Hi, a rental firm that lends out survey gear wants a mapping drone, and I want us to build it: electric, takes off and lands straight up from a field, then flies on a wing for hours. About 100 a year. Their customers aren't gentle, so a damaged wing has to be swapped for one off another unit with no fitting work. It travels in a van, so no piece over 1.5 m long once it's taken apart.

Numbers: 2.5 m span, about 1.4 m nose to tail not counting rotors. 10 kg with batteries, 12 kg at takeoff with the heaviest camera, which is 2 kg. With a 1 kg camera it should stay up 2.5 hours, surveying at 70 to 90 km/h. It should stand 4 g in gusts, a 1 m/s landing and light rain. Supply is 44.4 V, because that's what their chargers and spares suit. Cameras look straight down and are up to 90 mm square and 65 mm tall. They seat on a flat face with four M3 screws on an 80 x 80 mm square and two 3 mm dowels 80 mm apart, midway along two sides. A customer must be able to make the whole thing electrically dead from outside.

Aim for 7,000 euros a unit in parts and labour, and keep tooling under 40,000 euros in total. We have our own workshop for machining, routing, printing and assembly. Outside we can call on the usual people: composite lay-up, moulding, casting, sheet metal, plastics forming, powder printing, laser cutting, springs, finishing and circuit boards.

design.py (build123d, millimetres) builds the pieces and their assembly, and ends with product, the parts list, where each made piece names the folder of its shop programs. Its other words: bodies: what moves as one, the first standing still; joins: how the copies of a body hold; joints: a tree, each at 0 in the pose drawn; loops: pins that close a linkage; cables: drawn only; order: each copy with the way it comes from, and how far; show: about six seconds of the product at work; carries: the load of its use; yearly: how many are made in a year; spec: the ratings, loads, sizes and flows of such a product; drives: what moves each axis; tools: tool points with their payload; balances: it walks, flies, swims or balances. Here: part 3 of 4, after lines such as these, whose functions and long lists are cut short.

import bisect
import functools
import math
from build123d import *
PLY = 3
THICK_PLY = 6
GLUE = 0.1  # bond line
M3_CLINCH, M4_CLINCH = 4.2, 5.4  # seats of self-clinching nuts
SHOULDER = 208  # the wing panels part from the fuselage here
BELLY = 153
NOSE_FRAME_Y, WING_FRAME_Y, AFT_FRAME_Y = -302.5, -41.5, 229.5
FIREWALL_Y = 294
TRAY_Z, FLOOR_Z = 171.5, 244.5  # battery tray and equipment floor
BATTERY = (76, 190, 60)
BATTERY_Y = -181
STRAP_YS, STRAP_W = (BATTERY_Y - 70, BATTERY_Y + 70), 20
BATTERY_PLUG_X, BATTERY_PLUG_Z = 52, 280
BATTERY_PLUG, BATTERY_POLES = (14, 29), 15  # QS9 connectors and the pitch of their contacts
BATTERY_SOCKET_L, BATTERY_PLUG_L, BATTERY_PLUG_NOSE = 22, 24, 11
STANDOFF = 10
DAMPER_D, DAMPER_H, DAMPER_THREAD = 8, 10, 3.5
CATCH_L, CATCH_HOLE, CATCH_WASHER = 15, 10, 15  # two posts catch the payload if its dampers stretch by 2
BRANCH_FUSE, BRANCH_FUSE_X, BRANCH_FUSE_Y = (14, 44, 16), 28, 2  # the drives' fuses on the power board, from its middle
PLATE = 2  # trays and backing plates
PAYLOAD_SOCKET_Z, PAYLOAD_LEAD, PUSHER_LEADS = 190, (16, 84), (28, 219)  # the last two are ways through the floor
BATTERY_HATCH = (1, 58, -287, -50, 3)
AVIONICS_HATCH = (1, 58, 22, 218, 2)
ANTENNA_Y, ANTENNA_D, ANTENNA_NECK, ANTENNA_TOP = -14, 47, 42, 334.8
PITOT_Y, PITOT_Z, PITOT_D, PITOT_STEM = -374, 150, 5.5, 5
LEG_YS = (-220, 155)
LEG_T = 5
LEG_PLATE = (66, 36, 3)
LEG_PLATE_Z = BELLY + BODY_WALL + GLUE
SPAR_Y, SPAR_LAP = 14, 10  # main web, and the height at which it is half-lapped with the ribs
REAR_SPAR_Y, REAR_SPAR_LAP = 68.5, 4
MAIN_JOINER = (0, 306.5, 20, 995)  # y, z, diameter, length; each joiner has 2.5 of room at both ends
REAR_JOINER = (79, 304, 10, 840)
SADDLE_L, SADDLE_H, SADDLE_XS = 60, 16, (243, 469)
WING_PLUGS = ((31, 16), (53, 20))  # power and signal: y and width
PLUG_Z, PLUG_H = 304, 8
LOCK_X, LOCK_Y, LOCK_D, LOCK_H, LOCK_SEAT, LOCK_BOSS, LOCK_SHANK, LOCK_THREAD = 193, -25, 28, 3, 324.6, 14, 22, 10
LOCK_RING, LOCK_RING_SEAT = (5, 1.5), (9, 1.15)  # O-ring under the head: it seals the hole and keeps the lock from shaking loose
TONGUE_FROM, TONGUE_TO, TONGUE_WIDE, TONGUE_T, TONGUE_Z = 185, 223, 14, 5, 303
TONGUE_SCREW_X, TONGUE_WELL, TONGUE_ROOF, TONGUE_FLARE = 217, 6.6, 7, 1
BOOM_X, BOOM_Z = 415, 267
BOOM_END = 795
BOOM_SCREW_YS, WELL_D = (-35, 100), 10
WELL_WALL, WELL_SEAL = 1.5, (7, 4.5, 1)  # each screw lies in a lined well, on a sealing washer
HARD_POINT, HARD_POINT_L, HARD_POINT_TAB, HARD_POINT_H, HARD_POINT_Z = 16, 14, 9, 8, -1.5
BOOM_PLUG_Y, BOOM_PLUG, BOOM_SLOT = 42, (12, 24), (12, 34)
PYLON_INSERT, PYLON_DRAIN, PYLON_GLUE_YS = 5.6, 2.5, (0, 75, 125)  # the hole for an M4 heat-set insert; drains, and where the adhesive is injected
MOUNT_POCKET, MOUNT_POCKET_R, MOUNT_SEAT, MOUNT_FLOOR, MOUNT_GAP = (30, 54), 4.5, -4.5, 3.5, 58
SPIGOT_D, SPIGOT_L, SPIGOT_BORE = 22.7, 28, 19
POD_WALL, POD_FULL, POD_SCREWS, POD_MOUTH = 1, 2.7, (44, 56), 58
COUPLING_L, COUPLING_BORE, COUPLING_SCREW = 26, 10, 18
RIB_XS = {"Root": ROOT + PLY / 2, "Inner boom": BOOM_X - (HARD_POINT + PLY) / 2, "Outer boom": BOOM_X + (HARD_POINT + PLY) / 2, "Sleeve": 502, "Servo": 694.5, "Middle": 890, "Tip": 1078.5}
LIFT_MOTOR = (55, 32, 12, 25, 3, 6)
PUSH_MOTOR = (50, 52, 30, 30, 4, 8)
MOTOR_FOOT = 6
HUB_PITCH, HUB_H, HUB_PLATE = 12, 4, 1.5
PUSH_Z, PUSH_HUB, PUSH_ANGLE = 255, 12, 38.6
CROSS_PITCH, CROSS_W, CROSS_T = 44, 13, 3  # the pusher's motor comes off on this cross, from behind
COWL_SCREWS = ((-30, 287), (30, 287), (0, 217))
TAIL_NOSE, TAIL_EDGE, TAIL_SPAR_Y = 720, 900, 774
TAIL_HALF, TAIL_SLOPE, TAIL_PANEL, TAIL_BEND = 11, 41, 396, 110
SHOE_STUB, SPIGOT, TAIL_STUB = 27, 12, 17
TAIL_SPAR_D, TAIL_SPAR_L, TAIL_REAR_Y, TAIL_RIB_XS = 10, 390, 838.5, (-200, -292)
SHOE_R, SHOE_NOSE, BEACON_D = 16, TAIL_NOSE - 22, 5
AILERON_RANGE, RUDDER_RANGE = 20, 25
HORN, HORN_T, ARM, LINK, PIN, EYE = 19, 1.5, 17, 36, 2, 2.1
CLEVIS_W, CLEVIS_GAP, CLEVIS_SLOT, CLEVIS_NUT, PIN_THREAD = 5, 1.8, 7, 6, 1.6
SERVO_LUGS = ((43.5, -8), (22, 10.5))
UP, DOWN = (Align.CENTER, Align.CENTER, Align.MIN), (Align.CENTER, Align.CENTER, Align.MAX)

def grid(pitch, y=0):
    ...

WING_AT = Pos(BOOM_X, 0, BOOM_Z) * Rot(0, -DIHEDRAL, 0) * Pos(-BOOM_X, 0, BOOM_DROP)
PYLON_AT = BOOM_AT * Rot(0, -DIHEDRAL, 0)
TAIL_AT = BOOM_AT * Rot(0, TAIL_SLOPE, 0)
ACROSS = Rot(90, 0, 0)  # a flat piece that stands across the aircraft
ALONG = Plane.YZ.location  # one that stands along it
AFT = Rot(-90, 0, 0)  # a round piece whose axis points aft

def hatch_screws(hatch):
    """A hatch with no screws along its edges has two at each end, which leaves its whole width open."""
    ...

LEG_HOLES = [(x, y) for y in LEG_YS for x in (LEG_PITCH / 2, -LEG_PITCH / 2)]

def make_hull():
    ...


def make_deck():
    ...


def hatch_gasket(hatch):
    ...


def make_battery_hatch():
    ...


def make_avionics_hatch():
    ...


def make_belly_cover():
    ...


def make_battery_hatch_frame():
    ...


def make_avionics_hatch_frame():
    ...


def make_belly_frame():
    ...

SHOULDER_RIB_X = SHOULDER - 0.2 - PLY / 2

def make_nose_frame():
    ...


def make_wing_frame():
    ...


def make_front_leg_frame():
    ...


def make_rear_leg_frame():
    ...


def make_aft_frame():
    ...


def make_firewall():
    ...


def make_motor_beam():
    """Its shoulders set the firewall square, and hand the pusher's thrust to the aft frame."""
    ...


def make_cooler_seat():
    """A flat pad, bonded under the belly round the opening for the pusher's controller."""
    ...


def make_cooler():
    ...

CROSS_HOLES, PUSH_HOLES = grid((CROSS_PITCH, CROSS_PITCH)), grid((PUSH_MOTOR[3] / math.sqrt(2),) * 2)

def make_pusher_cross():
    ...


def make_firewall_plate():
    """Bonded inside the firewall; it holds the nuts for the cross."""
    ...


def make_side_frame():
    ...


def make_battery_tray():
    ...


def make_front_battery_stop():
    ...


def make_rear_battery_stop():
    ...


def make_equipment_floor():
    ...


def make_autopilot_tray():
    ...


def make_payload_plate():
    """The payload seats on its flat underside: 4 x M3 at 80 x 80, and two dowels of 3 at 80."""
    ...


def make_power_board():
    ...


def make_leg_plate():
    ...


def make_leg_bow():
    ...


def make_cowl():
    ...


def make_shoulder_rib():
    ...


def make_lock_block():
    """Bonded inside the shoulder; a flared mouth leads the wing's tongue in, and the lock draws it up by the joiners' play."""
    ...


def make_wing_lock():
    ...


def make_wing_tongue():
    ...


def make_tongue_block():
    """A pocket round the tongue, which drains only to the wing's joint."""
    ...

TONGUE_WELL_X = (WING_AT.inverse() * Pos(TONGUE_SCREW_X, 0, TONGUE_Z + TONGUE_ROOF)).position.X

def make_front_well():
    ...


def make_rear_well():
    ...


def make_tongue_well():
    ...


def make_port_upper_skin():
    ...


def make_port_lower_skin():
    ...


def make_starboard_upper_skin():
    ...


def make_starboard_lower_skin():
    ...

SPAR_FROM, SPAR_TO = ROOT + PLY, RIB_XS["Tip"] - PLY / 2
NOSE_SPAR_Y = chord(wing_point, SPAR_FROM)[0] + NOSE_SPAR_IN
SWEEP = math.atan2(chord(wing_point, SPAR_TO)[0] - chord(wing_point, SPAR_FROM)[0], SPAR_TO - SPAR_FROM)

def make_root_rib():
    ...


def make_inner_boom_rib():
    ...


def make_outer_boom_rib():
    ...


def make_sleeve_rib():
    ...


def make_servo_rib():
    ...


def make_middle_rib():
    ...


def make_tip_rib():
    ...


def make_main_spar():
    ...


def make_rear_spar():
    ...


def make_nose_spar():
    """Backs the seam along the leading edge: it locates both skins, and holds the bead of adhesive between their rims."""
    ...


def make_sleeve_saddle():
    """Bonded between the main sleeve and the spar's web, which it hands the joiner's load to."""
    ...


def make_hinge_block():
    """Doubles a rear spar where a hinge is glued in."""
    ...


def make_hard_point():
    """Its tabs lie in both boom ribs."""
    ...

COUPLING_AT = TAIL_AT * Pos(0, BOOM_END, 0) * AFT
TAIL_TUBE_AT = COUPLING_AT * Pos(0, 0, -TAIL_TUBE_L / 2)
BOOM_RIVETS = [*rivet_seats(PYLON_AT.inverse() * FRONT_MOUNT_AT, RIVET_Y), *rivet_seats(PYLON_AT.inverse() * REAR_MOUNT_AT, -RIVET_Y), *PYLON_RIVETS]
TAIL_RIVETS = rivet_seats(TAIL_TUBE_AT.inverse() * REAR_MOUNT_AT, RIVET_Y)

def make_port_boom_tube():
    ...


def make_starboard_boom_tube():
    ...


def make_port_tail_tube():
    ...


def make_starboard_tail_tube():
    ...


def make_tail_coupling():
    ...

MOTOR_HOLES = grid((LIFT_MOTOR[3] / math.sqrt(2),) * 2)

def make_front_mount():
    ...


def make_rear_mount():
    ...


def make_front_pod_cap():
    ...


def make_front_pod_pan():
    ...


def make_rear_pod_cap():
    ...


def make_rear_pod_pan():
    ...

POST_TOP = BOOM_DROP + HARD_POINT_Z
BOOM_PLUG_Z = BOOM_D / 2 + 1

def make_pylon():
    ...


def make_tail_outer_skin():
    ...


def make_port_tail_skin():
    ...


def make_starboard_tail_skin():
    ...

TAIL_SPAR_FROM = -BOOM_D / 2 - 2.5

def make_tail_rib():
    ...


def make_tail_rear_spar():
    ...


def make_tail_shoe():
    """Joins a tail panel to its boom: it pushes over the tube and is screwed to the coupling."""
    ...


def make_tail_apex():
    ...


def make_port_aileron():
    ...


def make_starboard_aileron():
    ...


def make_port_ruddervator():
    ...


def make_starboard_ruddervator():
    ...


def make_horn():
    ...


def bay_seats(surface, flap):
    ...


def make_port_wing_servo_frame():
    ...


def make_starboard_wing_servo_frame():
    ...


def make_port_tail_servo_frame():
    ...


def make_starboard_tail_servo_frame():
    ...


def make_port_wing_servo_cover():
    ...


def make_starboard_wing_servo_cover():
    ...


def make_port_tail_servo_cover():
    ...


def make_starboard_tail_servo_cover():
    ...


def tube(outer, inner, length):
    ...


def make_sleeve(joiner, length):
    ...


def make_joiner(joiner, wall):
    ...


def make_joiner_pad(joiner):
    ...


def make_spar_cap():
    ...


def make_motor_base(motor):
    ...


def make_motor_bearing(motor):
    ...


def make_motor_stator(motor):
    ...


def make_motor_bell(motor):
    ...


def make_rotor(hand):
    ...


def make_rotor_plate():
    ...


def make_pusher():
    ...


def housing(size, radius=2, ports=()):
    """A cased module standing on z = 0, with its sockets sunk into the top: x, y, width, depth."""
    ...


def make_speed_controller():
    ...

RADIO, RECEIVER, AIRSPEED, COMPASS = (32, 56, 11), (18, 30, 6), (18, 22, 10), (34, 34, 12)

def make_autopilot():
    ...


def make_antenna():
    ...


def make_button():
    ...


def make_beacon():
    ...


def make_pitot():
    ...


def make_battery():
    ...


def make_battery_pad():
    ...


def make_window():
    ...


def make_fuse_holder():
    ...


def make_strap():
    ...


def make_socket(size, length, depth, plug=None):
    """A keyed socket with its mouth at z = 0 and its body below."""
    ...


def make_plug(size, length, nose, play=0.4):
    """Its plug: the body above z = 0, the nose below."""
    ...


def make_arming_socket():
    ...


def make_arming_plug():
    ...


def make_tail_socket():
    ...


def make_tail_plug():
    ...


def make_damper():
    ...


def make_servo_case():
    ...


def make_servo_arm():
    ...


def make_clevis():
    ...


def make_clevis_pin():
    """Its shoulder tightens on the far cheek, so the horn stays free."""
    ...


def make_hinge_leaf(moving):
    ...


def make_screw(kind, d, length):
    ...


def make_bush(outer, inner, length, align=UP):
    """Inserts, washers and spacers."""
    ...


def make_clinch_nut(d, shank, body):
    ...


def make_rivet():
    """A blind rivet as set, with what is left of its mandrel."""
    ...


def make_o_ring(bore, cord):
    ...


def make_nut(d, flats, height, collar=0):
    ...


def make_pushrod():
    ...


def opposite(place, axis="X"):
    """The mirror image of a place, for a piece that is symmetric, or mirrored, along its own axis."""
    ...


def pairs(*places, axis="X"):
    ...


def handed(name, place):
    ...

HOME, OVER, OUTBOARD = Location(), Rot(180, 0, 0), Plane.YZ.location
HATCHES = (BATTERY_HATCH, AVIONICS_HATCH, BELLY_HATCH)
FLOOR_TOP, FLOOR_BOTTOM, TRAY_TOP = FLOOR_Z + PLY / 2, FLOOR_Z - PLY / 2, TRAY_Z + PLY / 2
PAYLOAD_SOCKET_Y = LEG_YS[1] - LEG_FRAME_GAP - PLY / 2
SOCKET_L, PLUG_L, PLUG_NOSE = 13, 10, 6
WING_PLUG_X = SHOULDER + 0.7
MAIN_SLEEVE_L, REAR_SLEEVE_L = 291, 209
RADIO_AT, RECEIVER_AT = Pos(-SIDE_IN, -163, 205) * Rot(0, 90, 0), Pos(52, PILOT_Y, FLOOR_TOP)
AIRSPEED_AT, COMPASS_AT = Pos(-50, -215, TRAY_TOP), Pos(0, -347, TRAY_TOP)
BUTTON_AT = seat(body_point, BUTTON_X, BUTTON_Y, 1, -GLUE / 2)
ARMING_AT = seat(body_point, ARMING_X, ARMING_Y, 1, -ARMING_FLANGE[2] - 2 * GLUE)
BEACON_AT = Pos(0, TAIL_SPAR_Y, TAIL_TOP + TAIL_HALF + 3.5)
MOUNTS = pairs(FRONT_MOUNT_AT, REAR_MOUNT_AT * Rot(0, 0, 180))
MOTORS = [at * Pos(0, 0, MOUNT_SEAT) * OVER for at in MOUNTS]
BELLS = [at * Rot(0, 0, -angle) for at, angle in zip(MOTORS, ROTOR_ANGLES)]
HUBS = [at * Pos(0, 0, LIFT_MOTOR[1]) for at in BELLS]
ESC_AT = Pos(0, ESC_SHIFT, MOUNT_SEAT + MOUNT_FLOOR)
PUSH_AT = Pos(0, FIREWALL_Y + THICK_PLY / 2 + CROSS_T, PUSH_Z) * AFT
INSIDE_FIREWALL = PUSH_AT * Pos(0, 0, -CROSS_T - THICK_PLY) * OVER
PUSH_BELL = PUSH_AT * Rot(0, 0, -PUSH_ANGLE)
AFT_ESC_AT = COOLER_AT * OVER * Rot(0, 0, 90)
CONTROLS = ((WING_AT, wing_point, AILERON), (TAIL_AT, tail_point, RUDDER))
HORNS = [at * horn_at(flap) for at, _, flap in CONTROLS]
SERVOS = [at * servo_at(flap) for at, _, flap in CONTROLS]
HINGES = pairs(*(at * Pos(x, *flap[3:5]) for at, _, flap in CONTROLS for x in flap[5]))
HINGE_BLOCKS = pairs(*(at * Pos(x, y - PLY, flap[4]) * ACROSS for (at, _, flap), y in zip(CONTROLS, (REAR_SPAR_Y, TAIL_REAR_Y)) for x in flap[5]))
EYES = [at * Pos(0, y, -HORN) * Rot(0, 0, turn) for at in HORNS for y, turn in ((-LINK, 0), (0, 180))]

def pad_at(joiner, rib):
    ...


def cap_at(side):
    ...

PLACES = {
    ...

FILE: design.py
    "Satellite antenna": [Pos(0, ANTENNA_Y, ANTENNA_TOP)],
    "Compass": [COMPASS_AT],
    "Airspeed sensor": [AIRSPEED_AT],
    "Pitot": [Pos(0, PITOT_Y, PITOT_Z)],
    "Radio": [RADIO_AT],
    "Receiver": [RECEIVER_AT],
    "Arming button": [BUTTON_AT],
    "Arming socket": [ARMING_AT],
    "Arming plug": [ARMING_AT],
    "Battery": [Pos(0, BATTERY_Y, TRAY_TOP + k * BATTERY[2]) for k in (0, 1)],
    "Battery strap": [Pos(0, y, TRAY_Z - PLY / 2) for y in STRAP_YS],
    "Battery socket": pairs(Pos(BATTERY_PLUG_X, WING_FRAME_Y - PLY / 2, BATTERY_PLUG_Z) * ACROSS),
    "Battery plug": pairs(Pos(BATTERY_PLUG_X, WING_FRAME_Y - PLY / 2, BATTERY_PLUG_Z) * ACROSS),
    "Leg plate": [Pos(0, y, LEG_PLATE_Z + LEG_PLATE[2] / 2) for y in LEG_YS],
    "Leg nut": [Pos(x, y, LEG_PLATE_Z + LEG_PLATE[2]) for x, y in LEG_HOLES],
    "Leg bow": [Pos(0, y, BELLY) for y in LEG_YS],
    "Leg screw": [Pos(x, y, BELLY - LEG_T) * OVER for x, y in LEG_HOLES],
    "Pusher motor base": [PUSH_AT],
    "Pusher motor bearing": [PUSH_AT * Pos(0, 0, z) for z in (2.5, PUSH_MOTOR[1] - 9.5)],
    "Pusher motor stator": [PUSH_AT],
    "Pusher motor bell": [PUSH_BELL],
    "Pusher propeller": [PUSH_BELL * Pos(0, 0, PUSH_MOTOR[1])],
    "Pusher washer": [PUSH_BELL * Pos(0, 0, PUSH_MOTOR[1] + PUSH_HUB)],
    "Pusher nut": [PUSH_BELL * Pos(0, 0, PUSH_MOTOR[1] + PUSH_HUB + 1.6)],
    "Pusher cross": [PUSH_AT * Pos(0, 0, -CROSS_T / 2) * OVER],
    "Pusher screw": [PUSH_AT * Pos(x, y, GLUE - CROSS_T) * OVER for x, y in PUSH_HOLES],
    "Firewall plate": [INSIDE_FIREWALL * Pos(0, 0, PLATE / 2)],
    "Firewall nut": [INSIDE_FIREWALL * Pos(x, y, PLATE) for x, y in CROSS_HOLES],
    "Firewall screw": [PUSH_AT * Pos(x, y, 0) for x, y in CROSS_HOLES],
    "Cowl": [HOME],
    "Cowl screw": [Pos(x, FIREWALL_Y + THICK_PLY / 2 + 3.5, z) * AFT for x, z in COWL_SCREWS],
    "Shoulder rib": pairs(Pos(SHOULDER_RIB_X, 0, 0) * ALONG, axis="Z"),
    "Main centre sleeve": [Pos(0, *MAIN_JOINER[:2]) * OUTBOARD],
    "Rear centre sleeve": [Pos(0, *REAR_JOINER[:2]) * OUTBOARD],
    "Main joiner": [Pos(0, *MAIN_JOINER[:2]) * OUTBOARD],
    "Rear joiner": [Pos(0, *REAR_JOINER[:2]) * OUTBOARD],
    "Main joiner pad": pairs(pad_at(MAIN_JOINER, "Sleeve")),
    "Rear joiner pad": pairs(pad_at(REAR_JOINER, "Outer boom")),
    "Lock block": pairs(Pos(LOCK_X, LOCK_Y, 0), axis="Y"),
    "Wing lock": pairs(Pos(LOCK_X, LOCK_Y, LOCK_SEAT)),
    "Lock ring": pairs(Pos(LOCK_X, LOCK_Y, LOCK_SEAT - LOCK_RING_SEAT[1] / 2)),
    "Power socket": pairs(Pos(SHOULDER - 0.2, WING_PLUGS[0][0], PLUG_Z) * OUTBOARD),
    "Signal socket": [*pairs(Pos(SHOULDER - 0.2, WING_PLUGS[1][0], PLUG_Z) * OUTBOARD), Pos(0, PAYLOAD_SOCKET_Y, PAYLOAD_SOCKET_Z) * ACROSS * Rot(0, 0, 90)],
    "Power plug": pairs(Pos(WING_PLUG_X, WING_PLUGS[0][0], PLUG_Z) * OUTBOARD),
    "Signal plug": pairs(Pos(WING_PLUG_X, WING_PLUGS[1][0], PLUG_Z) * OUTBOARD),
    **handed("upper skin", WING_AT),
    **handed("lower skin", WING_AT),
    **{f"{name} rib": pairs(WING_AT * Pos(x, 0, 0) * ALONG, axis="Z") for name, x in RIB_XS.items()},
    "Main spar": pairs(WING_AT * Pos(0, SPAR_Y, 0) * ACROSS, axis="Z"),
    "Rear spar": pairs(WING_AT * Pos(0, REAR_SPAR_Y, 0) * ACROSS, axis="Z"),
    "Nose spar": pairs(WING_AT * Pos(SPAR_FROM, NOSE_SPAR_Y, 0) * Rot(0, 0, math.degrees(SWEEP)) * ACROSS, axis="Z"),
    "Spar cap": pairs(cap_at(-1), cap_at(1)),
    "Main sleeve": pairs(Pos(WING_PLUG_X + MAIN_SLEEVE_L / 2 - 0.2, *MAIN_JOINER[:2]) * OUTBOARD),
    "Sleeve saddle": pairs(*(Pos(x, *MAIN_JOINER[:2]) for x in SADDLE_XS)),
    "Rear sleeve": pairs(Pos(WING_PLUG_X + REAR_SLEEVE_L / 2 - 0.1, *REAR_JOINER[:2]) * OUTBOARD),
    "Wing tongue": pairs(Pos(0, LOCK_Y, TONGUE_Z + TONGUE_T / 2), axis="Y"),
    "Tongue block": pairs(Pos(TONGUE_SCREW_X, LOCK_Y, TONGUE_Z), axis="Y"),
    "Tongue insert": pairs(Pos(TONGUE_SCREW_X, LOCK_Y, TONGUE_Z)),
    "Tongue screw": pairs(Pos(TONGUE_SCREW_X, LOCK_Y, TONGUE_Z + TONGUE_T)),
    "Tongue well": pairs(WING_AT * Pos(TONGUE_WELL_X, 0, 0)),
    "Hard point": pairs(*(PYLON_AT * Pos(0, y, POST_TOP + HARD_POINT_H / 2) for y in BOOM_SCREW_YS)),
    "Front well": pairs(WING_AT * Pos(BOOM_X, 0, 0)),
    "Rear well": pairs(WING_AT * Pos(BOOM_X, 0, 0)),
    "Well seal": pairs(*(PYLON_AT * Pos(0, y, POST_TOP + HARD_POINT_H) for y in BOOM_SCREW_YS)),
    "Boom screw": pairs(*(PYLON_AT * Pos(0, y, POST_TOP + HARD_POINT_H + WELL_SEAL[2]) for y in BOOM_SCREW_YS)),
    "Boom socket": pairs(PYLON_AT * Pos(0, BOOM_PLUG_Y, BOOM_PLUG_Z + 11) * OVER),
    "Boom plug": pairs(PYLON_AT * Pos(0, BOOM_PLUG_Y, BOOM_PLUG_Z + 7) * OVER),
    "Pylon": pairs(PYLON_AT),
    "Pylon insert": pairs(*(PYLON_AT * Pos(0, y, POST_TOP) for y in BOOM_SCREW_YS)),
    **handed("boom tube", PYLON_AT),
    **handed("tail tube", TAIL_TUBE_AT),
    "Boom rivet": pairs(*(PYLON_AT * at for at in BOOM_RIVETS), *(TAIL_TUBE_AT * at for at in TAIL_RIVETS)),
    "Tail coupling": pairs(COUPLING_AT, axis="Y"),
    "Tail socket": pairs(COUPLING_AT),
    "Tail plug": pairs(COUPLING_AT),
    "Tail screw": pairs(TAIL_AT * Pos(SHOE_R - 1, BOOM_END - COUPLING_SCREW, 0) * OUTBOARD),
    "Front mount": MOUNTS[0::2],
    "Rear mount": MOUNTS[1::2],
    "Front pod cap": MOUNTS[0::2],
    "Front pod pan": MOUNTS[0::2],
    "Rear pod cap": MOUNTS[1::2],
    "Rear pod pan": MOUNTS[1::2],
    "Pod screw": [at * Pos(x, y, -3) * OVER for at in MOUNTS for x, y in grid(POD_SCREWS)],
    "Speed controller": [*(at * ESC_AT for at in MOUNTS), AFT_ESC_AT],
    "Motor screw": [at * Pos(x, y, MOUNT_SEAT + MOUNT_FLOOR - GLUE) for at in MOUNTS for x, y in MOTOR_HOLES],
    "Lift motor base": MOTORS,
    "Lift motor bearing": [at * Pos(0, 0, z) for at in MOTORS for z in (2.5, LIFT_MOTOR[1] - 9.5)],
    "Lift motor stator": MOTORS,
    "Lift motor bell": BELLS,
    "Anticlockwise rotor": [HUBS[0], HUBS[3]],
    "Clockwise rotor": [HUBS[1], HUBS[2]],
    "Rotor plate": [at * Pos(0, 0, HUB_H) for at in HUBS],
    "Rotor screw": [at * Pos(0, way * HUB_PITCH / 2, HUB_H + HUB_PLATE) for at in HUBS for way in (1, -1)],
    "Tail outer skin": [TAIL_AT, opposite(TAIL_AT) * Pos(TAIL_PANEL + SHOE_STUB, 0, 0)],
    **handed("tail skin", TAIL_AT),
    "Tail spar": pairs(TAIL_AT * Pos(TAIL_SPAR_FROM - TAIL_SPAR_L / 2, TAIL_SPAR_Y, 0) * OUTBOARD),
    "Tail rear spar": pairs(TAIL_AT * Pos(0, TAIL_REAR_Y, 0) * ACROSS, axis="Z"),
    "Tail rib": pairs(*(TAIL_AT * Pos(x, 0, 0) * ALONG for x in TAIL_RIB_XS), axis="Z"),
    "Tail shoe": pairs(TAIL_AT, axis="Z"),
    "Tail apex": [HOME],
    "Beacon": [BEACON_AT],
    **handed("aileron", WING_AT),
    **handed("ruddervator", TAIL_AT),
    **handed("wing servo frame", WING_AT),
    **handed("tail servo frame", TAIL_AT),
    **handed("wing servo cover", WING_AT),
    **handed("tail servo cover", TAIL_AT),
    "Servo case": pairs(*SERVOS, axis="Z"),
    "Servo arm": pairs(*SERVOS, axis="Y"),
    "Servo screw": pairs(*(at * Pos(x, y, -1) * OVER for at in SERVOS for x, y in SERVO_LUGS)),
    "Cover screw": pairs(*(at * place for at, surface, flap in CONTROLS for place in bay_seats(surface, flap))),
    "Horn": pairs(*(at * ALONG for at in HORNS), axis="Z"),
    "Clevis": pairs(*EYES),
    "Clevis nut": pairs(*(at * Pos(0, CLEVIS_SLOT + CLEVIS_NUT, 0) * AFT for at in EYES)),
    "Clevis pin": [at * OUTBOARD * Pos(0, 0, CLEVIS_W / 2) for at in pairs(*EYES)],
    "Pushrod": pairs(*(at * Pos(0, -CLEVIS_SLOT, -HORN) * AFT for at in HORNS)),
    "Hinge block": HINGE_BLOCKS,
    "Fixed hinge leaf": HINGES,
    "Moving hinge leaf": HINGES,
}


def placed(name, piece):
    return [place * piece for place in PLACES[name]]


if __name__ == "__main__":
    assembly = Compound(children=[
        *placed("Hull", make_hull()),  # Hull
        *placed("Deck", make_deck()),  # Deck
        *placed("Battery hatch", make_battery_hatch()),  # Battery hatch
        *placed("Avionics hatch", make_avionics_hatch()),  # Avionics hatch
        *placed("Belly cover", make_belly_cover()),  # Belly cover
        *placed("Window", make_window()),  # Window
        *placed("Battery hatch frame", make_battery_hatch_frame()),  # Battery hatch frame
        *placed("Avionics hatch frame", make_avionics_hatch_frame()),  # Avionics hatch frame
        *placed("Belly frame", make_belly_frame()),  # Belly frame
        *placed("Battery hatch gasket", hatch_gasket(BATTERY_HATCH)),  # Battery hatch gasket
        *placed("Avionics hatch gasket", hatch_gasket(AVIONICS_HATCH)),  # Avionics hatch gasket
        *placed("Hatch insert", make_bush(4, 3, 5, DOWN)),  # Hatch insert
        *placed("Hatch screw", make_screw("sunk", 3, 8)),  # Hatch screw
        *placed("Nose frame", make_nose_frame()),  # Nose frame
        *placed("Wing frame", make_wing_frame()),  # Wing frame
        *placed("Front leg frame", make_front_leg_frame()),  # Front leg frame
        *placed("Rear leg frame", make_rear_leg_frame()),  # Rear leg frame
        *placed("Aft frame", make_aft_frame()),  # Aft frame
        *placed("Firewall", make_firewall()),  # Firewall
        *placed("Motor beam", make_motor_beam()),  # Motor beam
        *placed("Cooler seat", make_cooler_seat()),  # Cooler seat
        *placed("Cooler", make_cooler()),  # Cooler
        *placed("Cooler screw", make_screw("pan", 2.2, 6.5)),  # Cooler screw
        *placed("Side frame", make_side_frame()),  # Side frame
        *placed("Battery tray", make_battery_tray()),  # Battery tray
        *placed("Front battery stop", make_front_battery_stop()),  # Front battery stop
        *placed("Rear battery stop", make_rear_battery_stop()),  # Rear battery stop
        *placed("Battery pad", make_battery_pad()),  # Battery pad
        *placed("Equipment floor", make_equipment_floor()),  # Equipment floor
        *placed("Autopilot tray", make_autopilot_tray()),  # Autopilot tray
        *placed("Payload plate", make_payload_plate()),  # Payload plate
        *placed("Payload nut", make_clinch_nut(3, M3_CLINCH, 6.3)),  # Payload nut
        *placed("Catch post", make_bush(6, 3, CATCH_L)),  # Catch post
        *placed("Catch washer", make_bush(CATCH_WASHER, 3.2, 1)),  # Catch washer
        *placed("Damper", make_damper()),  # Damper
        *placed("Gel damper", make_damper()),  # Gel damper
        *placed("Standoff", make_bush(6, 3, STANDOFF)),  # Standoff
        *placed("Tray screw", make_screw("button", 3, 6)),  # Tray screw
        *placed("Damper screw", make_screw("button", 3, 5)),  # Damper screw
        *placed("Plate screw", make_screw("sunk", 3, 6)),  # Plate screw
        *placed("Post screw", make_screw("sunk", 3, 8)),  # Post screw
        *placed("Fuse holder", make_fuse_holder()),  # Fuse holder
        *placed("Holder screw", make_screw("button", 3, 12)),  # Holder screw
        *placed("Holder nut", make_nut(3, 5.5, 2.4, 4)),  # Holder nut
        *placed("Power board", make_power_board()),  # Power board
        *placed("Boom fuse", housing(BRANCH_FUSE)),  # Boom fuse
        *placed("Pusher fuse", housing(BRANCH_FUSE)),  # Pusher fuse
        *placed("Autopilot", make_autopilot()),  # Autopilot
        *placed("Satellite antenna", make_antenna()),  # Satellite antenna
        *placed("Compass", housing(COMPASS, 8)),  # Compass
        *placed("Airspeed sensor", housing(AIRSPEED)),  # Airspeed sensor
        *placed("Pitot", make_pitot()),  # Pitot
        *placed("Radio", housing(RADIO)),  # Radio
        *placed("Receiver", housing(RECEIVER)),  # Receiver
        *placed("Arming button", make_button()),  # Arming button
        *placed("Arming socket", make_arming_socket()),  # Arming socket
        *placed("Arming plug", make_arming_plug()),  # Arming plug
        *placed("Battery", make_battery()),  # Battery
        *placed("Battery strap", make_strap()),  # Battery strap
        *placed("Battery socket", make_socket(BATTERY_PLUG, BATTERY_SOCKET_L, BATTERY_PLUG_NOSE + 1)),  # Battery socket

        *placed("Battery plug", make_plug(BATTERY_PLUG, BATTERY_PLUG_L, BATTERY_PLUG_NOSE, -0.04)),  # Battery plug
        *placed("Leg plate", make_leg_plate()),  # Leg plate
        *placed("Leg nut", make_clinch_nut(4, M4_CLINCH, 7.9)),  # Leg nut
        *placed("Leg bow", make_leg_bow()),  # Leg bow
        *placed("Leg screw", make_screw("button", 4, 12)),  # Leg screw
        *placed("Pusher motor base", make_motor_base(PUSH_MOTOR)),  # Pusher motor base
        *placed("Pusher motor bearing", make_motor_bearing(PUSH_MOTOR)),  # Pusher motor bearing
        *placed("Pusher motor stator", make_motor_stator(PUSH_MOTOR)),  # Pusher motor stator
        *placed("Pusher motor bell", make_motor_bell(PUSH_MOTOR)),  # Pusher motor bell
        *placed("Pusher propeller", make_pusher()),  # Pusher propeller
        *placed("Pusher washer", make_bush(16, 8.4, 1.6)),  # Pusher washer
        *placed("Pusher nut", make_nut(8, 13, 6.8, 9.2)),  # Pusher nut
        *placed("Pusher cross", make_pusher_cross()),  # Pusher cross
        *placed("Pusher screw", make_screw("sunk", 4, 8)),  # Pusher screw
        *placed("Firewall plate", make_firewall_plate()),  # Firewall plate
        *placed("Firewall nut", make_clinch_nut(3, M3_CLINCH, 6.3)),  # Firewall nut
        *placed("Firewall screw", make_screw("cap", 3, 14)),  # Firewall screw
        *placed("Cowl", make_cowl()),  # Cowl
        *placed("Cowl screw", make_screw("pan", 2.9, 9.5)),  # Cowl screw
        *placed("Shoulder rib", make_shoulder_rib()),  # Shoulder rib
        *placed("Main centre sleeve", make_sleeve(MAIN_JOINER, 2 * SHOULDER - 1)),  # Main centre sleeve
        *placed("Rear centre sleeve", make_sleeve(REAR_JOINER, 2 * SHOULDER - 1)),  # Rear centre sleeve
        *placed("Main joiner", make_joiner(MAIN_JOINER, 2)),  # Main joiner
        *placed("Rear joiner", make_joiner(REAR_JOINER, 1)),  # Rear joiner
        *placed("Main joiner pad", make_joiner_pad(MAIN_JOINER)),  # Main joiner pad
        *placed("Rear joiner pad", make_joiner_pad(REAR_JOINER)),  # Rear joiner pad
        *placed("Lock block", make_lock_block()),  # Lock block
        *placed("Wing lock", make_wing_lock()),  # Wing lock
        *placed("Lock ring", make_o_ring(*LOCK_RING)),  # Lock ring
        *placed("Power socket", make_socket((WING_PLUGS[0][1], PLUG_H), SOCKET_L, PLUG_NOSE)),  # Power socket
        *placed("Signal socket", make_socket((WING_PLUGS[1][1], PLUG_H), SOCKET_L, PLUG_NOSE)),  # Signal socket
        *placed("Power plug", make_plug((WING_PLUGS[0][1], PLUG_H), PLUG_L, PLUG_NOSE)),  # Power plug
        *placed("Signal plug", make_plug((WING_PLUGS[1][1], PLUG_H), PLUG_L, PLUG_NOSE)),  # Signal plug
        *placed("Port upper skin", make_port_upper_skin()),  # Port upper skin
        *placed("Starboard upper skin", make_starboard_upper_skin()),  # Starboard upper skin
        *placed("Port lower skin", make_port_lower_skin()),  # Port lower skin
        *placed("Starboard lower skin", make_starboard_lower_skin()),  # Starboard lower skin
        *placed("Root rib", make_root_rib()),  # Root rib
        *placed("Inner boom rib", make_inner_boom_rib()),  # Inner boom rib
        *placed("Outer boom rib", make_outer_boom_rib()),  # Outer boom rib
        *placed("Sleeve rib", make_sleeve_rib()),  # Sleeve rib
        *placed("Servo rib", make_servo_rib()),  # Servo rib
        *placed("Middle rib", make_middle_rib()),  # Middle rib
        *placed("Tip rib", make_tip_rib()),  # Tip rib
        *placed("Main spar", make_main_spar()),  # Main spar
        *placed("Rear spar", make_rear_spar()),  # Rear spar
        *placed("Nose spar", make_nose_spar()),  # Nose spar
        *placed("Spar cap", make_spar_cap()),  # Spar cap
        *placed("Main sleeve", make_sleeve(MAIN_JOINER, MAIN_SLEEVE_L)),  # Main sleeve
        *placed("Sleeve saddle", make_sleeve_saddle()),  # Sleeve saddle
        *placed("Rear sleeve", make_sleeve(REAR_JOINER, REAR_SLEEVE_L)),  # Rear sleeve
        *placed("Wing tongue", make_wing_tongue()),  # Wing tongue
        *placed("Tongue block", make_tongue_block()),  # Tongue block
        *placed("Tongue insert", make_bush(4, 3, 5, DOWN)),  # Tongue insert
        *placed("Tongue screw", make_screw("cap", 3, 10)),  # Tongue screw
        *placed("Tongue well", make_tongue_well()),  # Tongue well
        *placed("Hard point", make_hard_point()),  # Hard point
        *placed("Front well", make_front_well()),  # Front well
        *placed("Rear well", make_rear_well()),  # Rear well
        *placed("Well seal", make_bush(*WELL_SEAL)),  # Well seal
        *placed("Boom screw", make_screw("cap", 4, 16)),  # Boom screw
        *placed("Boom socket", make_socket((HARD_POINT, BOOM_PLUG[1] + 4), 15, 7, BOOM_PLUG)),  # Boom socket
        *placed("Boom plug", make_plug(BOOM_PLUG, 7, 10.5)),  # Boom plug
        *placed("Pylon", make_pylon()),  # Pylon
        *placed("Pylon insert", make_bush(PYLON_INSERT, 4, 8, DOWN)),  # Pylon insert
        *placed("Port boom tube", make_port_boom_tube()),  # Port boom tube
        *placed("Starboard boom tube", make_starboard_boom_tube()),  # Starboard boom tube
        *placed("Port tail tube", make_port_tail_tube()),  # Port tail tube
        *placed("Starboard tail tube", make_starboard_tail_tube()),  # Starboard tail tube
        *placed("Boom rivet", make_rivet()),  # Boom rivet
        *placed("Tail coupling", make_tail_coupling()),  # Tail coupling
        *placed("Tail socket", make_tail_socket()),  # Tail socket
        *placed("Tail plug", make_tail_plug()),  # Tail plug
        *placed("Tail screw", make_screw("button", 4, 10)),  # Tail screw
        *placed("Front mount", make_front_mount()),  # Front mount
        *placed("Rear mount", make_rear_mount()),  # Rear mount
        *placed("Front pod cap", make_front_pod_cap()),  # Front pod cap
        *placed("Front pod pan", make_front_pod_pan()),  # Front pod pan
        *placed("Rear pod cap", make_rear_pod_cap()),  # Rear pod cap
        *placed("Rear pod pan", make_rear_pod_pan()),  # Rear pod pan
        *placed("Pod screw", make_screw("pan", 2.2, 9.5)),  # Pod screw
        *placed("Speed controller", make_speed_controller()),  # Speed controller
        *placed("Motor screw", make_screw("sunk", 3, 8)),  # Motor screw
        *placed("Lift motor base", make_motor_base(LIFT_MOTOR)),  # Lift motor base
        *placed("Lift motor bearing", make_motor_bearing(LIFT_MOTOR)),  # Lift motor bearing
        *placed("Lift motor stator", make_motor_stator(LIFT_MOTOR)),  # Lift motor stator
        *placed("Lift motor bell", make_motor_bell(LIFT_MOTOR)),  # Lift motor bell
        *placed("Anticlockwise rotor", make_rotor(-1)),  # Anticlockwise rotor
        *placed("Clockwise rotor", make_rotor(1)),  # Clockwise rotor
        *placed("Rotor plate", make_rotor_plate()),  # Rotor plate
        *placed("Rotor screw", make_screw("button", 3, 10)),  # Rotor screw
        *placed("Tail outer skin", make_tail_outer_skin()),  # Tail outer skin
        *placed("Port tail skin", make_port_tail_skin()),  # Port tail skin
        *placed("Starboard tail skin", make_starboard_tail_skin()),  # Starboard tail skin
        *placed("Tail spar", tube(TAIL_SPAR_D, TAIL_SPAR_D - 2, TAIL_SPAR_L)),  # Tail spar
        *placed("Tail rear spar", make_tail_rear_spar()),  # Tail rear spar
        *placed("Tail rib", make_tail_rib()),  # Tail rib
        *placed("Tail shoe", make_tail_shoe()),  # Tail shoe
        *placed("Tail apex", make_tail_apex()),  # Tail apex
        *placed("Beacon", make_beacon()),  # Beacon
        *placed("Port aileron", make_port_aileron()),  # Port aileron
        *placed("Starboard aileron", make_starboard_aileron()),  # Starboard aileron
        *placed("Port ruddervator", make_port_ruddervator()),  # Port ruddervator
        *placed("Starboard ruddervator", make_starboard_ruddervator()),  # Starboard ruddervator
        *placed("Port wing servo frame", make_port_wing_servo_frame()),  # Port wing servo frame
        *placed("Starboard wing servo frame", make_starboard_wing_servo_frame()),  # Starboard wing servo frame
        *placed("Port tail servo frame", make_port_tail_servo_frame()),  # Port tail servo frame
        *placed("Starboard tail servo frame", make_starboard_tail_servo_frame()),  # Starboard tail servo frame
        *placed("Port wing servo cover", make_port_wing_servo_cover()),  # Port wing servo cover
        *placed("Starboard wing servo cover", make_starboard_wing_servo_cover()),  # Starboard wing servo cover
        *placed("Port tail servo cover", make_port_tail_servo_cover()),  # Port tail servo cover
        *placed("Starboard tail servo cover", make_starboard_tail_servo_cover()),  # Starboard tail servo cover
        *placed("Servo case", make_servo_case()),  # Servo case
        *placed("Servo arm", make_servo_arm()),  # Servo arm
        *placed("Servo screw", make_screw("pan", 2.2, 6.5)),  # Servo screw
        *placed("Cover screw", make_screw("pan", 2.2, 6.5)),  # Cover screw
        *placed("Horn", make_horn()),  # Horn
        *placed("Clevis", make_clevis()),  # Clevis
        *placed("Clevis nut", make_nut(2, 4, 1.6)),  # Clevis nut
        *placed("Clevis pin", make_clevis_pin()),  # Clevis pin
        *placed("Pushrod", make_pushrod()),  # Pushrod
        *placed("Hinge block", make_hinge_block()),  # Hinge block
        *placed("Fixed hinge leaf", make_hinge_leaf(False)),  # Fixed hinge leaf
        *placed("Moving hinge leaf", make_hinge_leaf(True)),  # Moving hinge leaf
    ])


# ======== The product

WHITE, BLACK = "white paint", "black plastic"


def made(material, finish, *names):
    return {name: {"folder": name.lower().replace(" ", "_"), "material": material, "finish": finish} for name in names}


def unit(bought, material, finish, grams, *threads):
    return {"bought": bought, "material": material, "finish": finish, "grams": grams, **({"threads": list(threads)} if threads else {})}


def thread(d, start, end, male=False):
    return {"male": male, "d": d, "pitch": {1.6: 0.35, 2: 0.4, 3: 0.5, 4: 0.7, 5: 0.8, 8: 1.25}[d], "from": list(start), "to": list(end)}


def motor_pieces(name, bought, motor, grams, *bell_threads):
    holes = [thread(motor[4], (x, y, 0), (x, y, MOTOR_FOOT)) for x, y in grid((motor[3] / math.sqrt(2),) * 2)]
    return {
        f"{name} base": unit(bought, "aluminium 7075", "black anodised", grams[0], *holes),
        f"{name} bearing": unit(bought, "bearing steel", "steel", grams[1]),
        f"{name} stator": unit(bought, "copper on silicon steel", "copper", grams[2]),
        f"{name} bell": unit(bought, "aluminium and steel", "black anodised", grams[3], *bell_threads),
    }


def both_sides(*names):
    return [f"{side} {name}" for name in names for side in SIDES]


SIDES = ("Port", "Starboard")
SERVO_NAME = "slim wing servo 10 x 30 x 35.5, coreless, steel gears, magnetic encoder, 7.4 V 2.5 A, 1.1 N m"
HINGE_NAME = "pinned nylon hinge point 3.2 x 34"
CLEVIS_NAME = "model clevis M2 with shouldered screw-in pin 2"
DAMPER_THREADS = thread(3, (0, 0, 0), (0, 0, DAMPER_THREAD)), thread(3, (0, 0, DAMPER_H), (0, 0, DAMPER_H - DAMPER_THREAD))
PIECES = {
    **made("ABS", WHITE, "Hull", "Deck", "Tail outer skin", *both_sides("upper skin", "lower skin", "tail skin")),
    **made("PA12", WHITE, "Battery hatch", "Avionics hatch", "Belly cover", "Cooler seat", "Cowl", "Pylon", "Front pod cap", "Front pod pan", "Rear pod cap", "Rear pod pan", "Tail shoe", "Tail apex",
           *both_sides("aileron", "ruddervator", "wing servo cover", "tail servo cover")),
    **made("PA12", "light grey plastic", "Battery hatch frame", "Avionics hatch frame", "Belly frame", "Lock block", "Tongue block", "Sleeve saddle", "Front battery stop", "Rear battery stop",
           "Front well", "Rear well", "Tongue well", *both_sides("wing servo frame", "tail servo frame")),
    **made("plywood", "plywood", "Nose frame", "Wing frame", "Front leg frame", "Rear leg frame", "Aft frame", "Motor beam", "Side frame", "Battery tray", "Equipment floor",
           "Sleeve rib", "Servo rib", "Middle rib", "Tip rib", "Nose spar", "Tail rib", "Hinge block"),
    **made("plywood", "varnished plywood", "Firewall", "Shoulder rib", "Root rib", "Inner boom rib", "Outer boom rib", "Main spar"),
    **made("plywood", WHITE, "Rear spar", "Tail rear spar"),
    **made("phenolic laminate", "dark grey plastic", "Autopilot tray", "Horn"),
    **made("aluminium 6061-T6", "anodised aluminium", "Payload plate", "Leg plate", "Pusher cross", "Firewall plate", "Wing tongue", "Hard point", "Front mount", "Rear mount", "Tail coupling", "Cooler"),
    **made("aluminium 6061-T6", "dark grey anodised", "Wing lock"),
    **made("aluminium 7075-T6", "#6a6c70 paint", "Leg bow"),
    **made("aluminium 6061-T6", WHITE, *both_sides("boom tube", "tail tube")),
    **made("FR4", "green", "Power board"),
    **motor_pieces("Lift motor", "brushless outrunner motor 4812, 220 KV, 50 V 27 A, 1.2 kW", LIFT_MOTOR, (32, 4, 105, 70),
                   *(thread(3, (0, way * HUB_PITCH / 2, LIFT_MOTOR[1]), (0, way * HUB_PITCH / 2, LIFT_MOTOR[1] - 6)) for way in (1, -1))),
    **motor_pieces("Pusher motor", "brushless outrunner motor 4230, 200 KV, 50 V 22 A, 1 kW", PUSH_MOTOR, (38, 7, 165, 100),
                   thread(8, (0, 0, PUSH_MOTOR[1] + PUSH_HUB + 13), (0, 0, PUSH_MOTOR[1] + PUSH_HUB - 2), male=True)),
    "Clockwise rotor": unit("carbon propeller 16 x 6.5, clockwise", "carbon fibre", "#2b2d30 plastic", 28),
    "Anticlockwise rotor": unit("carbon propeller 16 x 6.5, anticlockwise", "carbon fibre", "#2b2d30 plastic", 28),
    "Rotor plate": unit("propeller clamp plate 20, 2 holes at 12", "aluminium 7075", "black anodised", 1.2),
    "Pusher propeller": unit("carbon pusher propeller 15 x 11", "carbon fibre", "#2b2d30 plastic", 45),
    "Speed controller": unit("brushless speed controller 12S 50 V 60 A, sensorless, with active brake", "aluminium", "black anodised", 32),
    "Servo case": unit(SERVO_NAME, "aluminium", "red anodised", 24.5),
    "Servo arm": unit(SERVO_NAME, "steel", "steel", 1.5),
    "Fixed hinge leaf": unit(HINGE_NAME, "PA6", "white plastic", 0.2),
    "Moving hinge leaf": unit(HINGE_NAME, "PA6", "white plastic", 0.2),
    "Clevis": unit(CLEVIS_NAME, "aluminium", "dark grey anodised", 0.5, thread(2, (0, CLEVIS_SLOT + CLEVIS_NUT, 0), (0, CLEVIS_SLOT, 0)), thread(PIN_THREAD, (-CLEVIS_GAP / 2, 0, 0), (-CLEVIS_W / 2, 0, 0))),
    "Clevis pin": unit(CLEVIS_NAME, "stainless steel", "steel", 0.1, thread(PIN_THREAD, (0, 0, -CLEVIS_W), (0, 0, -(CLEVIS_W + CLEVIS_GAP) / 2), male=True)),
    "Battery": unit("lithium battery pack 6S 22.2 V 22 Ah, 110 A steady, 220 A peak, with protection board and thermistor", "lithium cells", "blue plastic", 1950),
    "Battery strap": {**unit("hook and loop battery strap 20 x 500", "fabric", "black", 8), "flexible": True},
    "Battery pad": unit("self-adhesive EPDM foam tape 24 x 5, 90 long", "EPDM foam", "dark grey", 1.5),
    "Window": unit("optical window 70 x 1.1, anti-reflection coated", "glass", "clear", 10.5),
    "Fuse holder": unit("covered fuse holder with MIDI fuse 58 V 150 A, two holes at 58", "PA6 and copper", BLACK, 38),
    "Boom fuse": unit("MIDI fuse 58 V 50 A on two solder-in studs, with nuts and cover", "PA6 and copper", BLACK, 14),
    "Pusher fuse": unit("MIDI fuse 58 V 30 A on two solder-in studs, with nuts and cover", "PA6 and copper", BLACK, 14),
    "Battery socket": unit("QS9 male connector, two pins in a keyed hood, 160 A", "PA6 and brass", BLACK, 18),
    "Battery plug": unit("QS9-S female anti-spark connector on the pack's leads, shrouded contacts, 160 A", "PA6 and brass", BLACK, 18),
    "Arming socket": unit("flanged QS9-S female anti-spark socket, splash-proof, shrouded contacts, 160 A", "PA6 and brass", BLACK, 19),
    "Arming plug": unit("QS9 male loop plug with sealing cap, 160 A", "PA6 and brass", "red plastic", 18),
    "Power socket": unit("XT60 socket, 60 A", "PA6 and brass", "yellow plastic", 4),
    "Power plug": unit("XT60 plug, 60 A", "PA6 and brass", "yellow plastic", 3.5),
    "Signal socket": unit("keyed socket, 9 poles, 5 A", "PA6 and brass", "green plastic", 3),
    "Signal plug": unit("keyed plug, 9 poles, 5 A", "PA6 and brass", "green plastic", 3),
    "Boom socket": unit("keyed right-angle socket, 2 poles 60 A and 6 poles 5 A", "PA6 and brass", BLACK, 8),
    "Boom plug": unit("keyed plug, 2 poles 60 A and 6 poles 5 A", "PA6 and brass", BLACK, 6),
    "Tail socket": unit("round push-in socket 10, 4 poles, 5 A", "PA6 and brass", BLACK, 1.5),
    "Tail plug": unit("round push-in plug 10, 4 poles, 5 A", "PA6 and brass", BLACK, 1.5),
    "Autopilot": unit("autopilot with two inertial units and barometer, 5 V 2.5 W", "aluminium", "orange anodised", 45),
    "Satellite antenna": unit("satellite receiver with antenna, 47 across, 5 V 0.6 W", "ABS", "#7d828c plastic", 30),
    "Compass": unit("second satellite receiver with compass, 5 V 0.6 W", "ABS", BLACK, 22),
    "Airspeed sensor": unit("digital airspeed sensor, 5 V 0.05 W", "ABS", BLACK, 6),
    "Pitot": unit("pitot-static probe 5.5 x 60 on a flanged stem", "aluminium", "black anodised", 8),
    "Radio": unit("telemetry radio 900 MHz, 30 km, 5 V 4 W", "aluminium", "anodised aluminium", 35),
    "Receiver": unit("handset receiver 2.4 GHz, 5 V 0.5 W", "ABS", BLACK, 6),
    "Arming button": unit("autopilot arming button 8, lit, 5 V", "ABS", "red plastic", 2),
    "Beacon": unit("LED beacon 5, with resistor, 5 V 0.1 W", "PC", "light grey plastic", 0.4),
    "Damper": unit("silicone damper 8 x 10, M3 both ends, 10 N/mm", "silicone", "blue", 1.4, *DAMPER_THREADS),
    "Gel damper": unit("silicone gel damper 8 x 10, M3 both ends, 0.6 N/mm", "silicone", "light grey", 1.4, *DAMPER_THREADS),
    "Standoff": unit("aluminium round spacer M3 x 10, threaded, outside 6", "aluminium", "aluminium", 0.6, thread(3, (0, 0, 0), (0, 0, STANDOFF))),
    "Catch post": unit("aluminium round spacer M3 x 15, threaded, outside 6", "aluminium", "aluminium", 0.9, thread(3, (0, 0, 0), (0, 0, CATCH_L))),
    "Catch washer": unit("penny washer 3.2 x 15 x 1", "stainless steel", "steel", 1.3),
    "Battery hatch gasket": unit("self-adhesive silicone foam tape 3 x 2, extra soft (10 kPa), 780 long", "silicone foam", "dark grey", 1),
    "Avionics hatch gasket": unit("self-adhesive silicone foam tape 3 x 2, extra soft (10 kPa), 660 long", "silicone foam", "dark grey", 1),
    "Main joiner": unit("roll-wrapped carbon tube 20 x 16 x 995", "carbon fibre", "black", 171),
    "Rear joiner": unit("roll-wrapped carbon tube 10 x 8 x 840", "carbon fibre", "black", 36),
    "Main joiner pad": unit("self-adhesive EPDM foam disc 20 x 4", "EPDM foam", "dark grey", 0.2),
    "Rear joiner pad": unit("self-adhesive EPDM foam disc 16 x 4", "EPDM foam", "dark grey", 0.1),
    "Main centre sleeve": unit("carbon sleeve tube 22 x 20.1 x 415", "carbon fibre", "black", 40),
    "Rear centre sleeve": unit("carbon sleeve tube 12 x 10.2 x 415", "carbon fibre", "black", 21),
    "Main sleeve": unit("carbon sleeve tube 22 x 20.1 x 291", "carbon fibre", "black", 28),
    "Rear sleeve": unit("carbon sleeve tube 12 x 10.2 x 209", "carbon fibre", "black", 11),
    "Tail spar": unit("roll-wrapped carbon tube 10 x 8 x 390", "carbon fibre", "black", 17),
    "Spar cap": unit("pultruded carbon strip 8 x 1 x 750", "carbon fibre", "black", 9),
    "Pylon insert": unit("brass heat-set insert M4 x 8, 6.3 over its knurl, for a hole of 5.6", "brass", "brass", 1.1, thread(4, (0, 0, 0), (0, 0, -8))),
    "Well seal": unit("bonded sealing washer M4, 4.5 x 7 x 1", "stainless steel", "steel", 0.15),
    "Boom rivet": {**unit("blind rivet 3.2 x 6, dome, aluminium, grip 1.5 to 3.5", "aluminium AlMg3.5", "aluminium", 0.3), "set": True},
    **{name: {"bought": bought} for name, bought in {
        "Hatch insert": "INSERT M3x5", "Tongue insert": "INSERT M3x5", "Lock ring": "ORING 5x1.5",
        "Leg nut": "CLINCH M4", "Payload nut": "CLINCH M3", "Firewall nut": "CLINCH M3"}.items()},
    # Machine screws without a lock nut take medium threadlocker; those undone in the field (hatch, boom, tail) have a nylon patch
    "Rotor screw": {"bought": "ISO7380 M3x10", "material": "stainless steel 304", "finish": "blackened steel"},
    **{name: {"bought": bought, "material": "stainless steel 304", "finish": "stainless steel"} for name, bought in {
        "Hatch screw": "ISO10642 M3x8", "Motor screw": "ISO10642 M3x8", "Pusher screw": "ISO10642 M4x8", "Plate screw": "ISO10642 M3x6", "Post screw": "ISO10642 M3x8",
        "Tray screw": "ISO7380 M3x6", "Damper screw": "ISO7380 M3x5", "Holder screw": "ISO7380 M3x12", "Holder nut": "ISO10511 M3",
        "Leg screw": "ISO7380 M4x12", "Tail screw": "ISO7380 M4x10", "Tongue screw": "ISO4762 M3x10", "Boom screw": "ISO4762 M4x16",
        "Firewall screw": "ISO4762 M3x14", "Pusher washer": "ISO7089 M8", "Pusher nut": "ISO7040 M8",
        "Cowl screw": "TAPPING 2.9x9.5", "Pod screw": "TAPPING 2.2x9.5", "Servo screw": "TAPPING 2.2x6.5", "Cover screw": "TAPPING 2.2x6.5", "Cooler screw": "TAPPING 2.2x6.5",
        "Pushrod": "ROD M2x22", "Clevis nut": "ISO4032 M2"}.items()},
}
PIECES["Wing lock"]["threads"] = [thread(5, (0, 0, -LOCK_SHANK), (0, 0, LOCK_THREAD - LOCK_SHANK), male=True)]
PIECES["Tail coupling"]["threads"] = [thread(4, (SPIGOT_D / 2, 0, -COUPLING_SCREW), (COUPLING_BORE / 2, 0, -COUPLING_SCREW))]
PIECES["Wing tongue"]["threads"] = [thread(5, (LOCK_X, 0, TONGUE_T / 2), (LOCK_X, 0, -TONGUE_T / 2))]


def every(name):
    return [f"{name}-{k + 1}" for k in range(len(PLACES[name]))]


def run_of(name, k, runs):
    """The copies of a piece that belong to the k-th of so many like places."""
    count = len(PLACES[name]) // runs
    return every(name)[k * count:(k + 1) * count]


def one(name, k=0):
    return f"{name}-{k + 1}"


def place_of(copy):
    name, _, number = copy.rpartition("-")
    return Plane(PLACES[name][int(number) - 1])


def axis_of(copy):
    return place_of(copy).z_dir


def joined(how, first, *others):
    return [[first, other, how] for other in others]


def put(copies, way=(0, 0, 1), travel=60):
    return {"put": [copies] if isinstance(copies, str) else list(copies), "from": list(way), "travel": travel}


def driven(copies, travel=25):
    """Screws, inserts and the like go in along their own axes."""
    return [put(copy, axis_of(copy), travel) for copy in copies]


def built(name, steps, way=(0, 0, 1), travel=200):
    return [{"group": name, "steps": steps}, put("@" + name, way, travel)]


X, Y, Z = Vector(1, 0, 0), Vector(0, 1, 0), Vector(0, 0, 1)
CORNERS = ("port front", "port rear", "starboard front", "starboard rear")
ROTORS = ("Anticlockwise rotor-1", "Clockwise rotor-1", "Clockwise rotor-2", "Anticlockwise rotor-2")
SURFACES = ("Port aileron", "Port ruddervator", "Starboard aileron", "Starboard ruddervator")
BAYS = ("Port wing", "Port tail", "Starboard wing", "Starboard tail")
RIBS = [f"{name} rib" for name in RIB_XS]
WELLS = ("Front well", "Rear well", "Tongue well")
bodies, joints, loops, drives, joins = {"frame": []}, [], [], [], []

# Each rotor gives 33 N at 6600 rpm in hover, and 51 N at 8200
for k, corner in enumerate(CORNERS):
    name = f"{corner} rotor"
    bodies[name] = [one("Lift motor bell", k), ROTORS[k], one("Rotor plate", k), *run_of("Rotor screw", k, 4)]
    joints.append({"name": name, "type": "hinge", "on": "frame", "moves": name, "at": HUBS[k].position, "axis": -Plane(HUBS[k]).z_dir})
    drives.append({"joint": name, "by": [one("Lift motor stator", k), one("Lift motor bell", k)], "rated": 0.8, "peak": 1.15, "speed": 49200})
# The pusher's controller holds it to 22 A
bodies["pusher"] = ["Pusher motor bell-1", "Pusher propeller-1", "Pusher washer-1", "Pusher nut-1"]
joints.append({"name": "pusher", "type": "hinge", "on": "frame", "moves": "pusher", "at": PUSH_AT.position, "axis": Y})
drives.append({"joint": "pusher", "by": ["Pusher motor stator-1", "Pusher motor bell-1"], "rated": 0.6, "peak": 1.05, "speed": 48000})

# Each servo's arm of 17 drives a horn of 19 through a pushrod; the autopilot limits the travel
for k, surface in enumerate(SURFACES):
    name, hinge, reach = surface.lower(), place_of(run_of("Fixed hinge leaf", k, 4)[0]), RUDDER_RANGE if k % 2 else AILERON_RANGE
    arm_eye, horn_eye = (place_of(copy).origin for copy in run_of("Clevis", k, 4))
    bodies[name] = [one(surface), one("Horn", k), *run_of("Moving hinge leaf", k, 4)]
    bodies[f"{name} servo"] = [one("Servo arm", k)]
    bodies[f"{name} rod"] = [one("Pushrod", k), *(copy for part in ("Clevis", "Clevis nut", "Clevis pin") for copy in run_of(part, k, 4))]
    joints += [
        {"name": name, "type": "hinge", "on": "frame", "moves": name, "at": hinge.origin, "axis": hinge.x_dir, "range": [-reach, reach]},
        {"name": f"{name} servo", "type": "hinge", "on": "frame", "moves": f"{name} servo", "at": place_of(one("Servo arm", k)).origin, "axis": hinge.x_dir},
        {"name": f"{name} rod", "type": "hinge", "on": f"{name} servo", "moves": f"{name} rod", "at": arm_eye, "axis": hinge.x_dir},
    ]
    loops.append({"between": [f"{name} rod", name], "at": horn_eye, "axis": hinge.x_dir})
    drives.append({"joint": name, "by": [one("Servo case", k), one("Servo arm", k)], "rated": 0.4, "peak": 1.2, "speed": 480})
    joins += joined("glue", one(surface), one("Horn", k), *run_of("Moving hinge leaf", k, 4))
    joins += joined("glue", one("Tail rear spar" if k % 2 else "Rear spar", k // 2), *run_of("Fixed hinge leaf", k, 4), *run_of("Hinge block", k, 4))
    joins += [[block, leaf, "glue"] for block, leaf in zip(run_of("Hinge block", k, 4), run_of("Fixed hinge leaf", k, 4))]

FRAMES = ["Nose frame-1", "Wing frame-1", "Aft frame-1", "Firewall-1", *every("Side frame"), *every("Shoulder rib")]
FRONT_LEG_FRAMES, REAR_LEG_FRAMES = every("Front leg frame"), every("Rear leg frame")
LEG_FRAMES = FRONT_LEG_FRAMES + REAR_LEG_FRAMES
BATTERY_STOPS = ["Front battery stop-1", "Rear battery stop-1"]
HATCH_FRAMES = ("Battery hatch frame", "Avionics hatch frame", "Belly frame")


def inserts_of(k):
    first = sum(len(hatch_screws(hatch)) for hatch in HATCHES[:k])
    return every("Hatch insert")[first:first + len(hatch_screws(HATCHES[k]))]


# The half shells are closed in dowelled nests, on a bead of adhesive and a wet glass tape that are laid in the lower rim first and aren't drawn
joins += joined("glue", "Hull-1", "Deck-1", *FRAMES, *LEG_FRAMES, "Belly frame-1", *every("Leg plate"), "Pitot-1", "Cooler seat-1")
joins += joined("glue", "Deck-1", *FRAMES, "Battery hatch frame-1", "Avionics hatch frame-1", "Satellite antenna-1", "Arming button-1", "Arming socket-1", *every("Lock block"))
joins += joined("glue", "Battery tray-1", *FRONT_LEG_FRAMES, *BATTERY_STOPS, "Nose frame-1", "Wing frame-1")
joins += [[stop, other, "glue"] for stop, *others in zip(BATTERY_STOPS, every("Battery pad"), ("Nose frame-1", "Wing frame-1")) for other in others]
joins += [[beam, frame, "glue"] for beam in every("Motor beam") for frame in ("Aft frame-1", "Firewall-1")]
joins += joined("glue", "Equipment floor-1", *REAR_LEG_FRAMES, "Wing frame-1", "Aft frame-1")
joins += joined("glue", "Wing frame-1", *every("Battery socket"), *every("Shoulder rib"))
joins += [["Firewall-1", "Firewall plate-1", "glue"], ["Tail apex-1", "Beacon-1", "glue"], ["Belly cover-1", "Window-1", "glue"], [REAR_LEG_FRAMES[0], "Signal socket-3", "glue"]]
# Clinch nuts lock by the metal that they displace, and their screws pull them onto their shoulders
joins += joined("press", "Firewall plate-1", *every("Firewall nut")) + joined("press", "Payload plate-1", *every("Payload nut"))
# These units sit on double-sided tape and peel off for service; the controllers' tape conducts heat
joins += joined("glue", "Battery tray-1", "Compass-1", "Airspeed sensor-1") + joined("glue", "Equipment floor-1", "Receiver-1") + joined("glue", "Cooler-1", "Speed controller-5")
joins += [["Autopilot tray-1", "Autopilot-1", "glue"], ["Side frame-2", "Radio-1", "glue"]]
joins += [[one(("Front mount", "Rear mount")[k % 2], k // 2), one("Speed controller", k), "glue"] for k in range(4)]
# The drives' fuses are soldered to the board by their studs
joins += joined("glue", "Power board-1", *every("Boom fuse"), "Pusher fuse-1")
# The battery plugs and the arming plug hold by their sprung contacts and pull out by hand
joins += [[socket, plug, "press"] for name in ("Battery", "Arming") for socket, plug in zip(every(f"{name} socket"), every(f"{name} plug"))]
joins += [[strap, pack, "tie"] for strap in every("Battery strap") for pack in every("Battery")]
# All brass inserts are knurled and melted in
for k, name in enumerate(HATCH_FRAMES):
    joins += joined("press", one(name), *inserts_of(k))
joins += [[f"{name} hatch frame-1", f"{name} hatch gasket-1", "glue"] for name in ("Battery", "Avionics")]
# Sleeves, lock and tongue blocks and plugs float in their ribs until they are bonded on one master jig, whose two ground mandrels, dummy plugs and tongue
# stand for the other half, so that any wing fits any fuselage. The tail's shoes are bonded on the mandrels of a like jig
for s, side in enumerate(SIDES):
    own = lambda *names: [one(name, s) for name in names]
    caps, points = run_of("Spar cap", s, 2), run_of("Hard point", s, 2)
    joins += joined("press", one("Leg plate", s), *run_of("Leg nut", s, 2)) + joined("glue", one("Leg plate", s), *LEG_FRAMES[2 * s:2 * s + 2])
    joins += joined("glue", one("Side frame", s), "Nose frame-1", "Wing frame-1", *LEG_FRAMES, "Aft frame-1", "Battery tray-1", "Equipment floor-1", "Main centre sleeve-1", "Rear centre sleeve-1")
    joins += joined("glue", one("Shoulder rib", s), "Main centre sleeve-1", "Rear centre sleeve-1", *own("Lock block", "Power socket", "Signal socket"))
    joins += joined("glue", f"{side} lower skin-1", f"{side} upper skin-1", *own(*RIBS, "Nose spar", "Rear spar"), caps[0], f"{side} wing servo frame-1")
    joins += joined("glue", f"{side} upper skin-1", *own(*RIBS, "Nose spar", "Rear spar", *WELLS), caps[1])
    joins += joined("glue", one("Nose spar", s), *own(*RIBS[1:-1])) + [[well, floor, "glue"] for well, floor in zip(own(*WELLS), (*points, one("Tongue block", s)))]
    joins += joined("glue", one("Main spar", s), *caps, *own(*RIBS), *run_of("Sleeve saddle", s, 2)) + joined("glue", one("Main sleeve", s), *run_of("Sleeve saddle", s, 2))
    joins += joined("glue", one("Rear spar", s), *own(*RIBS[1:]))
    joins += joined("glue", one("Root rib", s), *own("Main sleeve", "Rear sleeve", "Tongue block", "Power plug", "Signal plug", "Rear spar"))
    joins += joined("glue", one("Inner boom rib", s), *own("Main sleeve", "Rear sleeve", "Boom socket"), *points)
    joins += joined("glue", one("Outer boom rib", s), *own("Main sleeve", "Boom socket", "Rear joiner pad"), *points) + [[*own("Sleeve rib", "Main joiner pad"), "glue"]]
    joins += joined("press", one("Tongue block", s), one("Tongue insert", s)) + joined("press", one("Pylon", s), *run_of("Pylon insert", s, 2))
    joins += joined("glue", f"{side} boom tube-1", *own("Pylon", "Front mount", "Rear mount", "Front pod pan", "Rear pod pan"))
    joins += joined("glue", f"{side} tail tube-1", *own("Rear mount", "Tail coupling", "Rear pod pan"))
    joins += [[*own("Pylon", "Boom plug"), "glue"], [*own("Tail coupling", "Tail socket"), "glue"], [*own("Tail shoe", "Tail plug"), "glue"]]
    inside = ["Tail apex-1", *own("Tail shoe", "Tail rear spar"), *run_of("Tail rib", s, 2)]
    joins += joined("glue", f"{side} tail skin-1", one("Tail outer skin", s), *inside, f"{side} tail servo frame-1") + joined("glue", one("Tail outer skin", s), *inside)
    joins += joined("glue", one("Tail spar", s), "Tail apex-1", one("Tail shoe", s), *run_of("Tail rib", s, 2))


def control_steps(k):
    """A control surface with its hinges, servo, cover and pushrod."""
    at, name = place_of(run_of("Fixed hinge leaf", k, 4)[0]), SURFACES[k].lower()
    below, clevises = -at.z_dir, run_of("Clevis", k, 4)
    hinges = [put(pair, -Y, 30) for pair in zip(run_of("Fixed hinge leaf", k, 4), run_of("Moving hinge leaf", k, 4))]
    return [
        *built(name, [put(one(SURFACES[k])), put(one("Horn", k), below, 30), *hinges], Y, 100),
        put([one("Servo case", k), one("Servo arm", k)], below, 40),
        *driven(run_of("Servo screw", k, 4)),
        put(f"{BAYS[k]} servo cover-1", below, 30),
        *driven(run_of("Cover screw", k, 4)),
        *built(f"{name} rod", [put(one("Pushrod", k)), *(put(copy, way, 15) for pair in (run_of("Clevis nut", k, 4), clevises) for copy, way in zip(pair, (-Y, Y)))], below, 20),
        *driven(run_of("Clevis pin", k, 4), 10),
    ]


def wing_steps(s):
    side, out, up = SIDES[s], X * (1 - 2 * s), axis_of(one("Pylon", s))
    caps, along = run_of("Spar cap", s, 2), Y.cross(up) * (1 - 2 * s)
    root = [put(one("Root rib", s)), put([one("Power plug", s), one("Signal plug", s)], out, 30), put(one("Tongue block", s), out, 20), *driven([one("Tongue insert", s)])]
    return built(f"{side.lower()} wing", [
        put(f"{side} lower skin-1"),
        put(caps[0], up),
        *built(f"{side.lower()} root", root, up, 60),
        *built(f"{side.lower()} boom ribs", [put(one("Inner boom rib", s)), put(run_of("Hard point", s, 2), along, 30), put(one("Outer boom rib", s), along, 30)], up, 60),
        put([one(name, s) for name in RIBS[3:]], up),
        put([one(name, s) for name in ("Nose spar", "Main spar", "Rear spar")], up),
        put([*(one(name, s) for name in WELLS), one("Boom socket", s), f"{side} wing servo frame-1", *run_of("Sleeve saddle", s, 2), *run_of("Hinge block", 2 * s, 4)], up),
        put([one("Main joiner pad", s), one("Rear joiner pad", s)], -along, 6),
        put([one("Main sleeve", s), one("Rear sleeve", s)], -out, 300),
        put(caps[1], up),
        put(f"{side} upper skin-1", up),
        put(one("Wing tongue", s), -out, 30),
        *driven([one("Tongue screw", s)], 30),
        *control_steps(2 * s),
    ], out, 320) + driven([one("Lock ring", s), one("Wing lock", s)], 30)
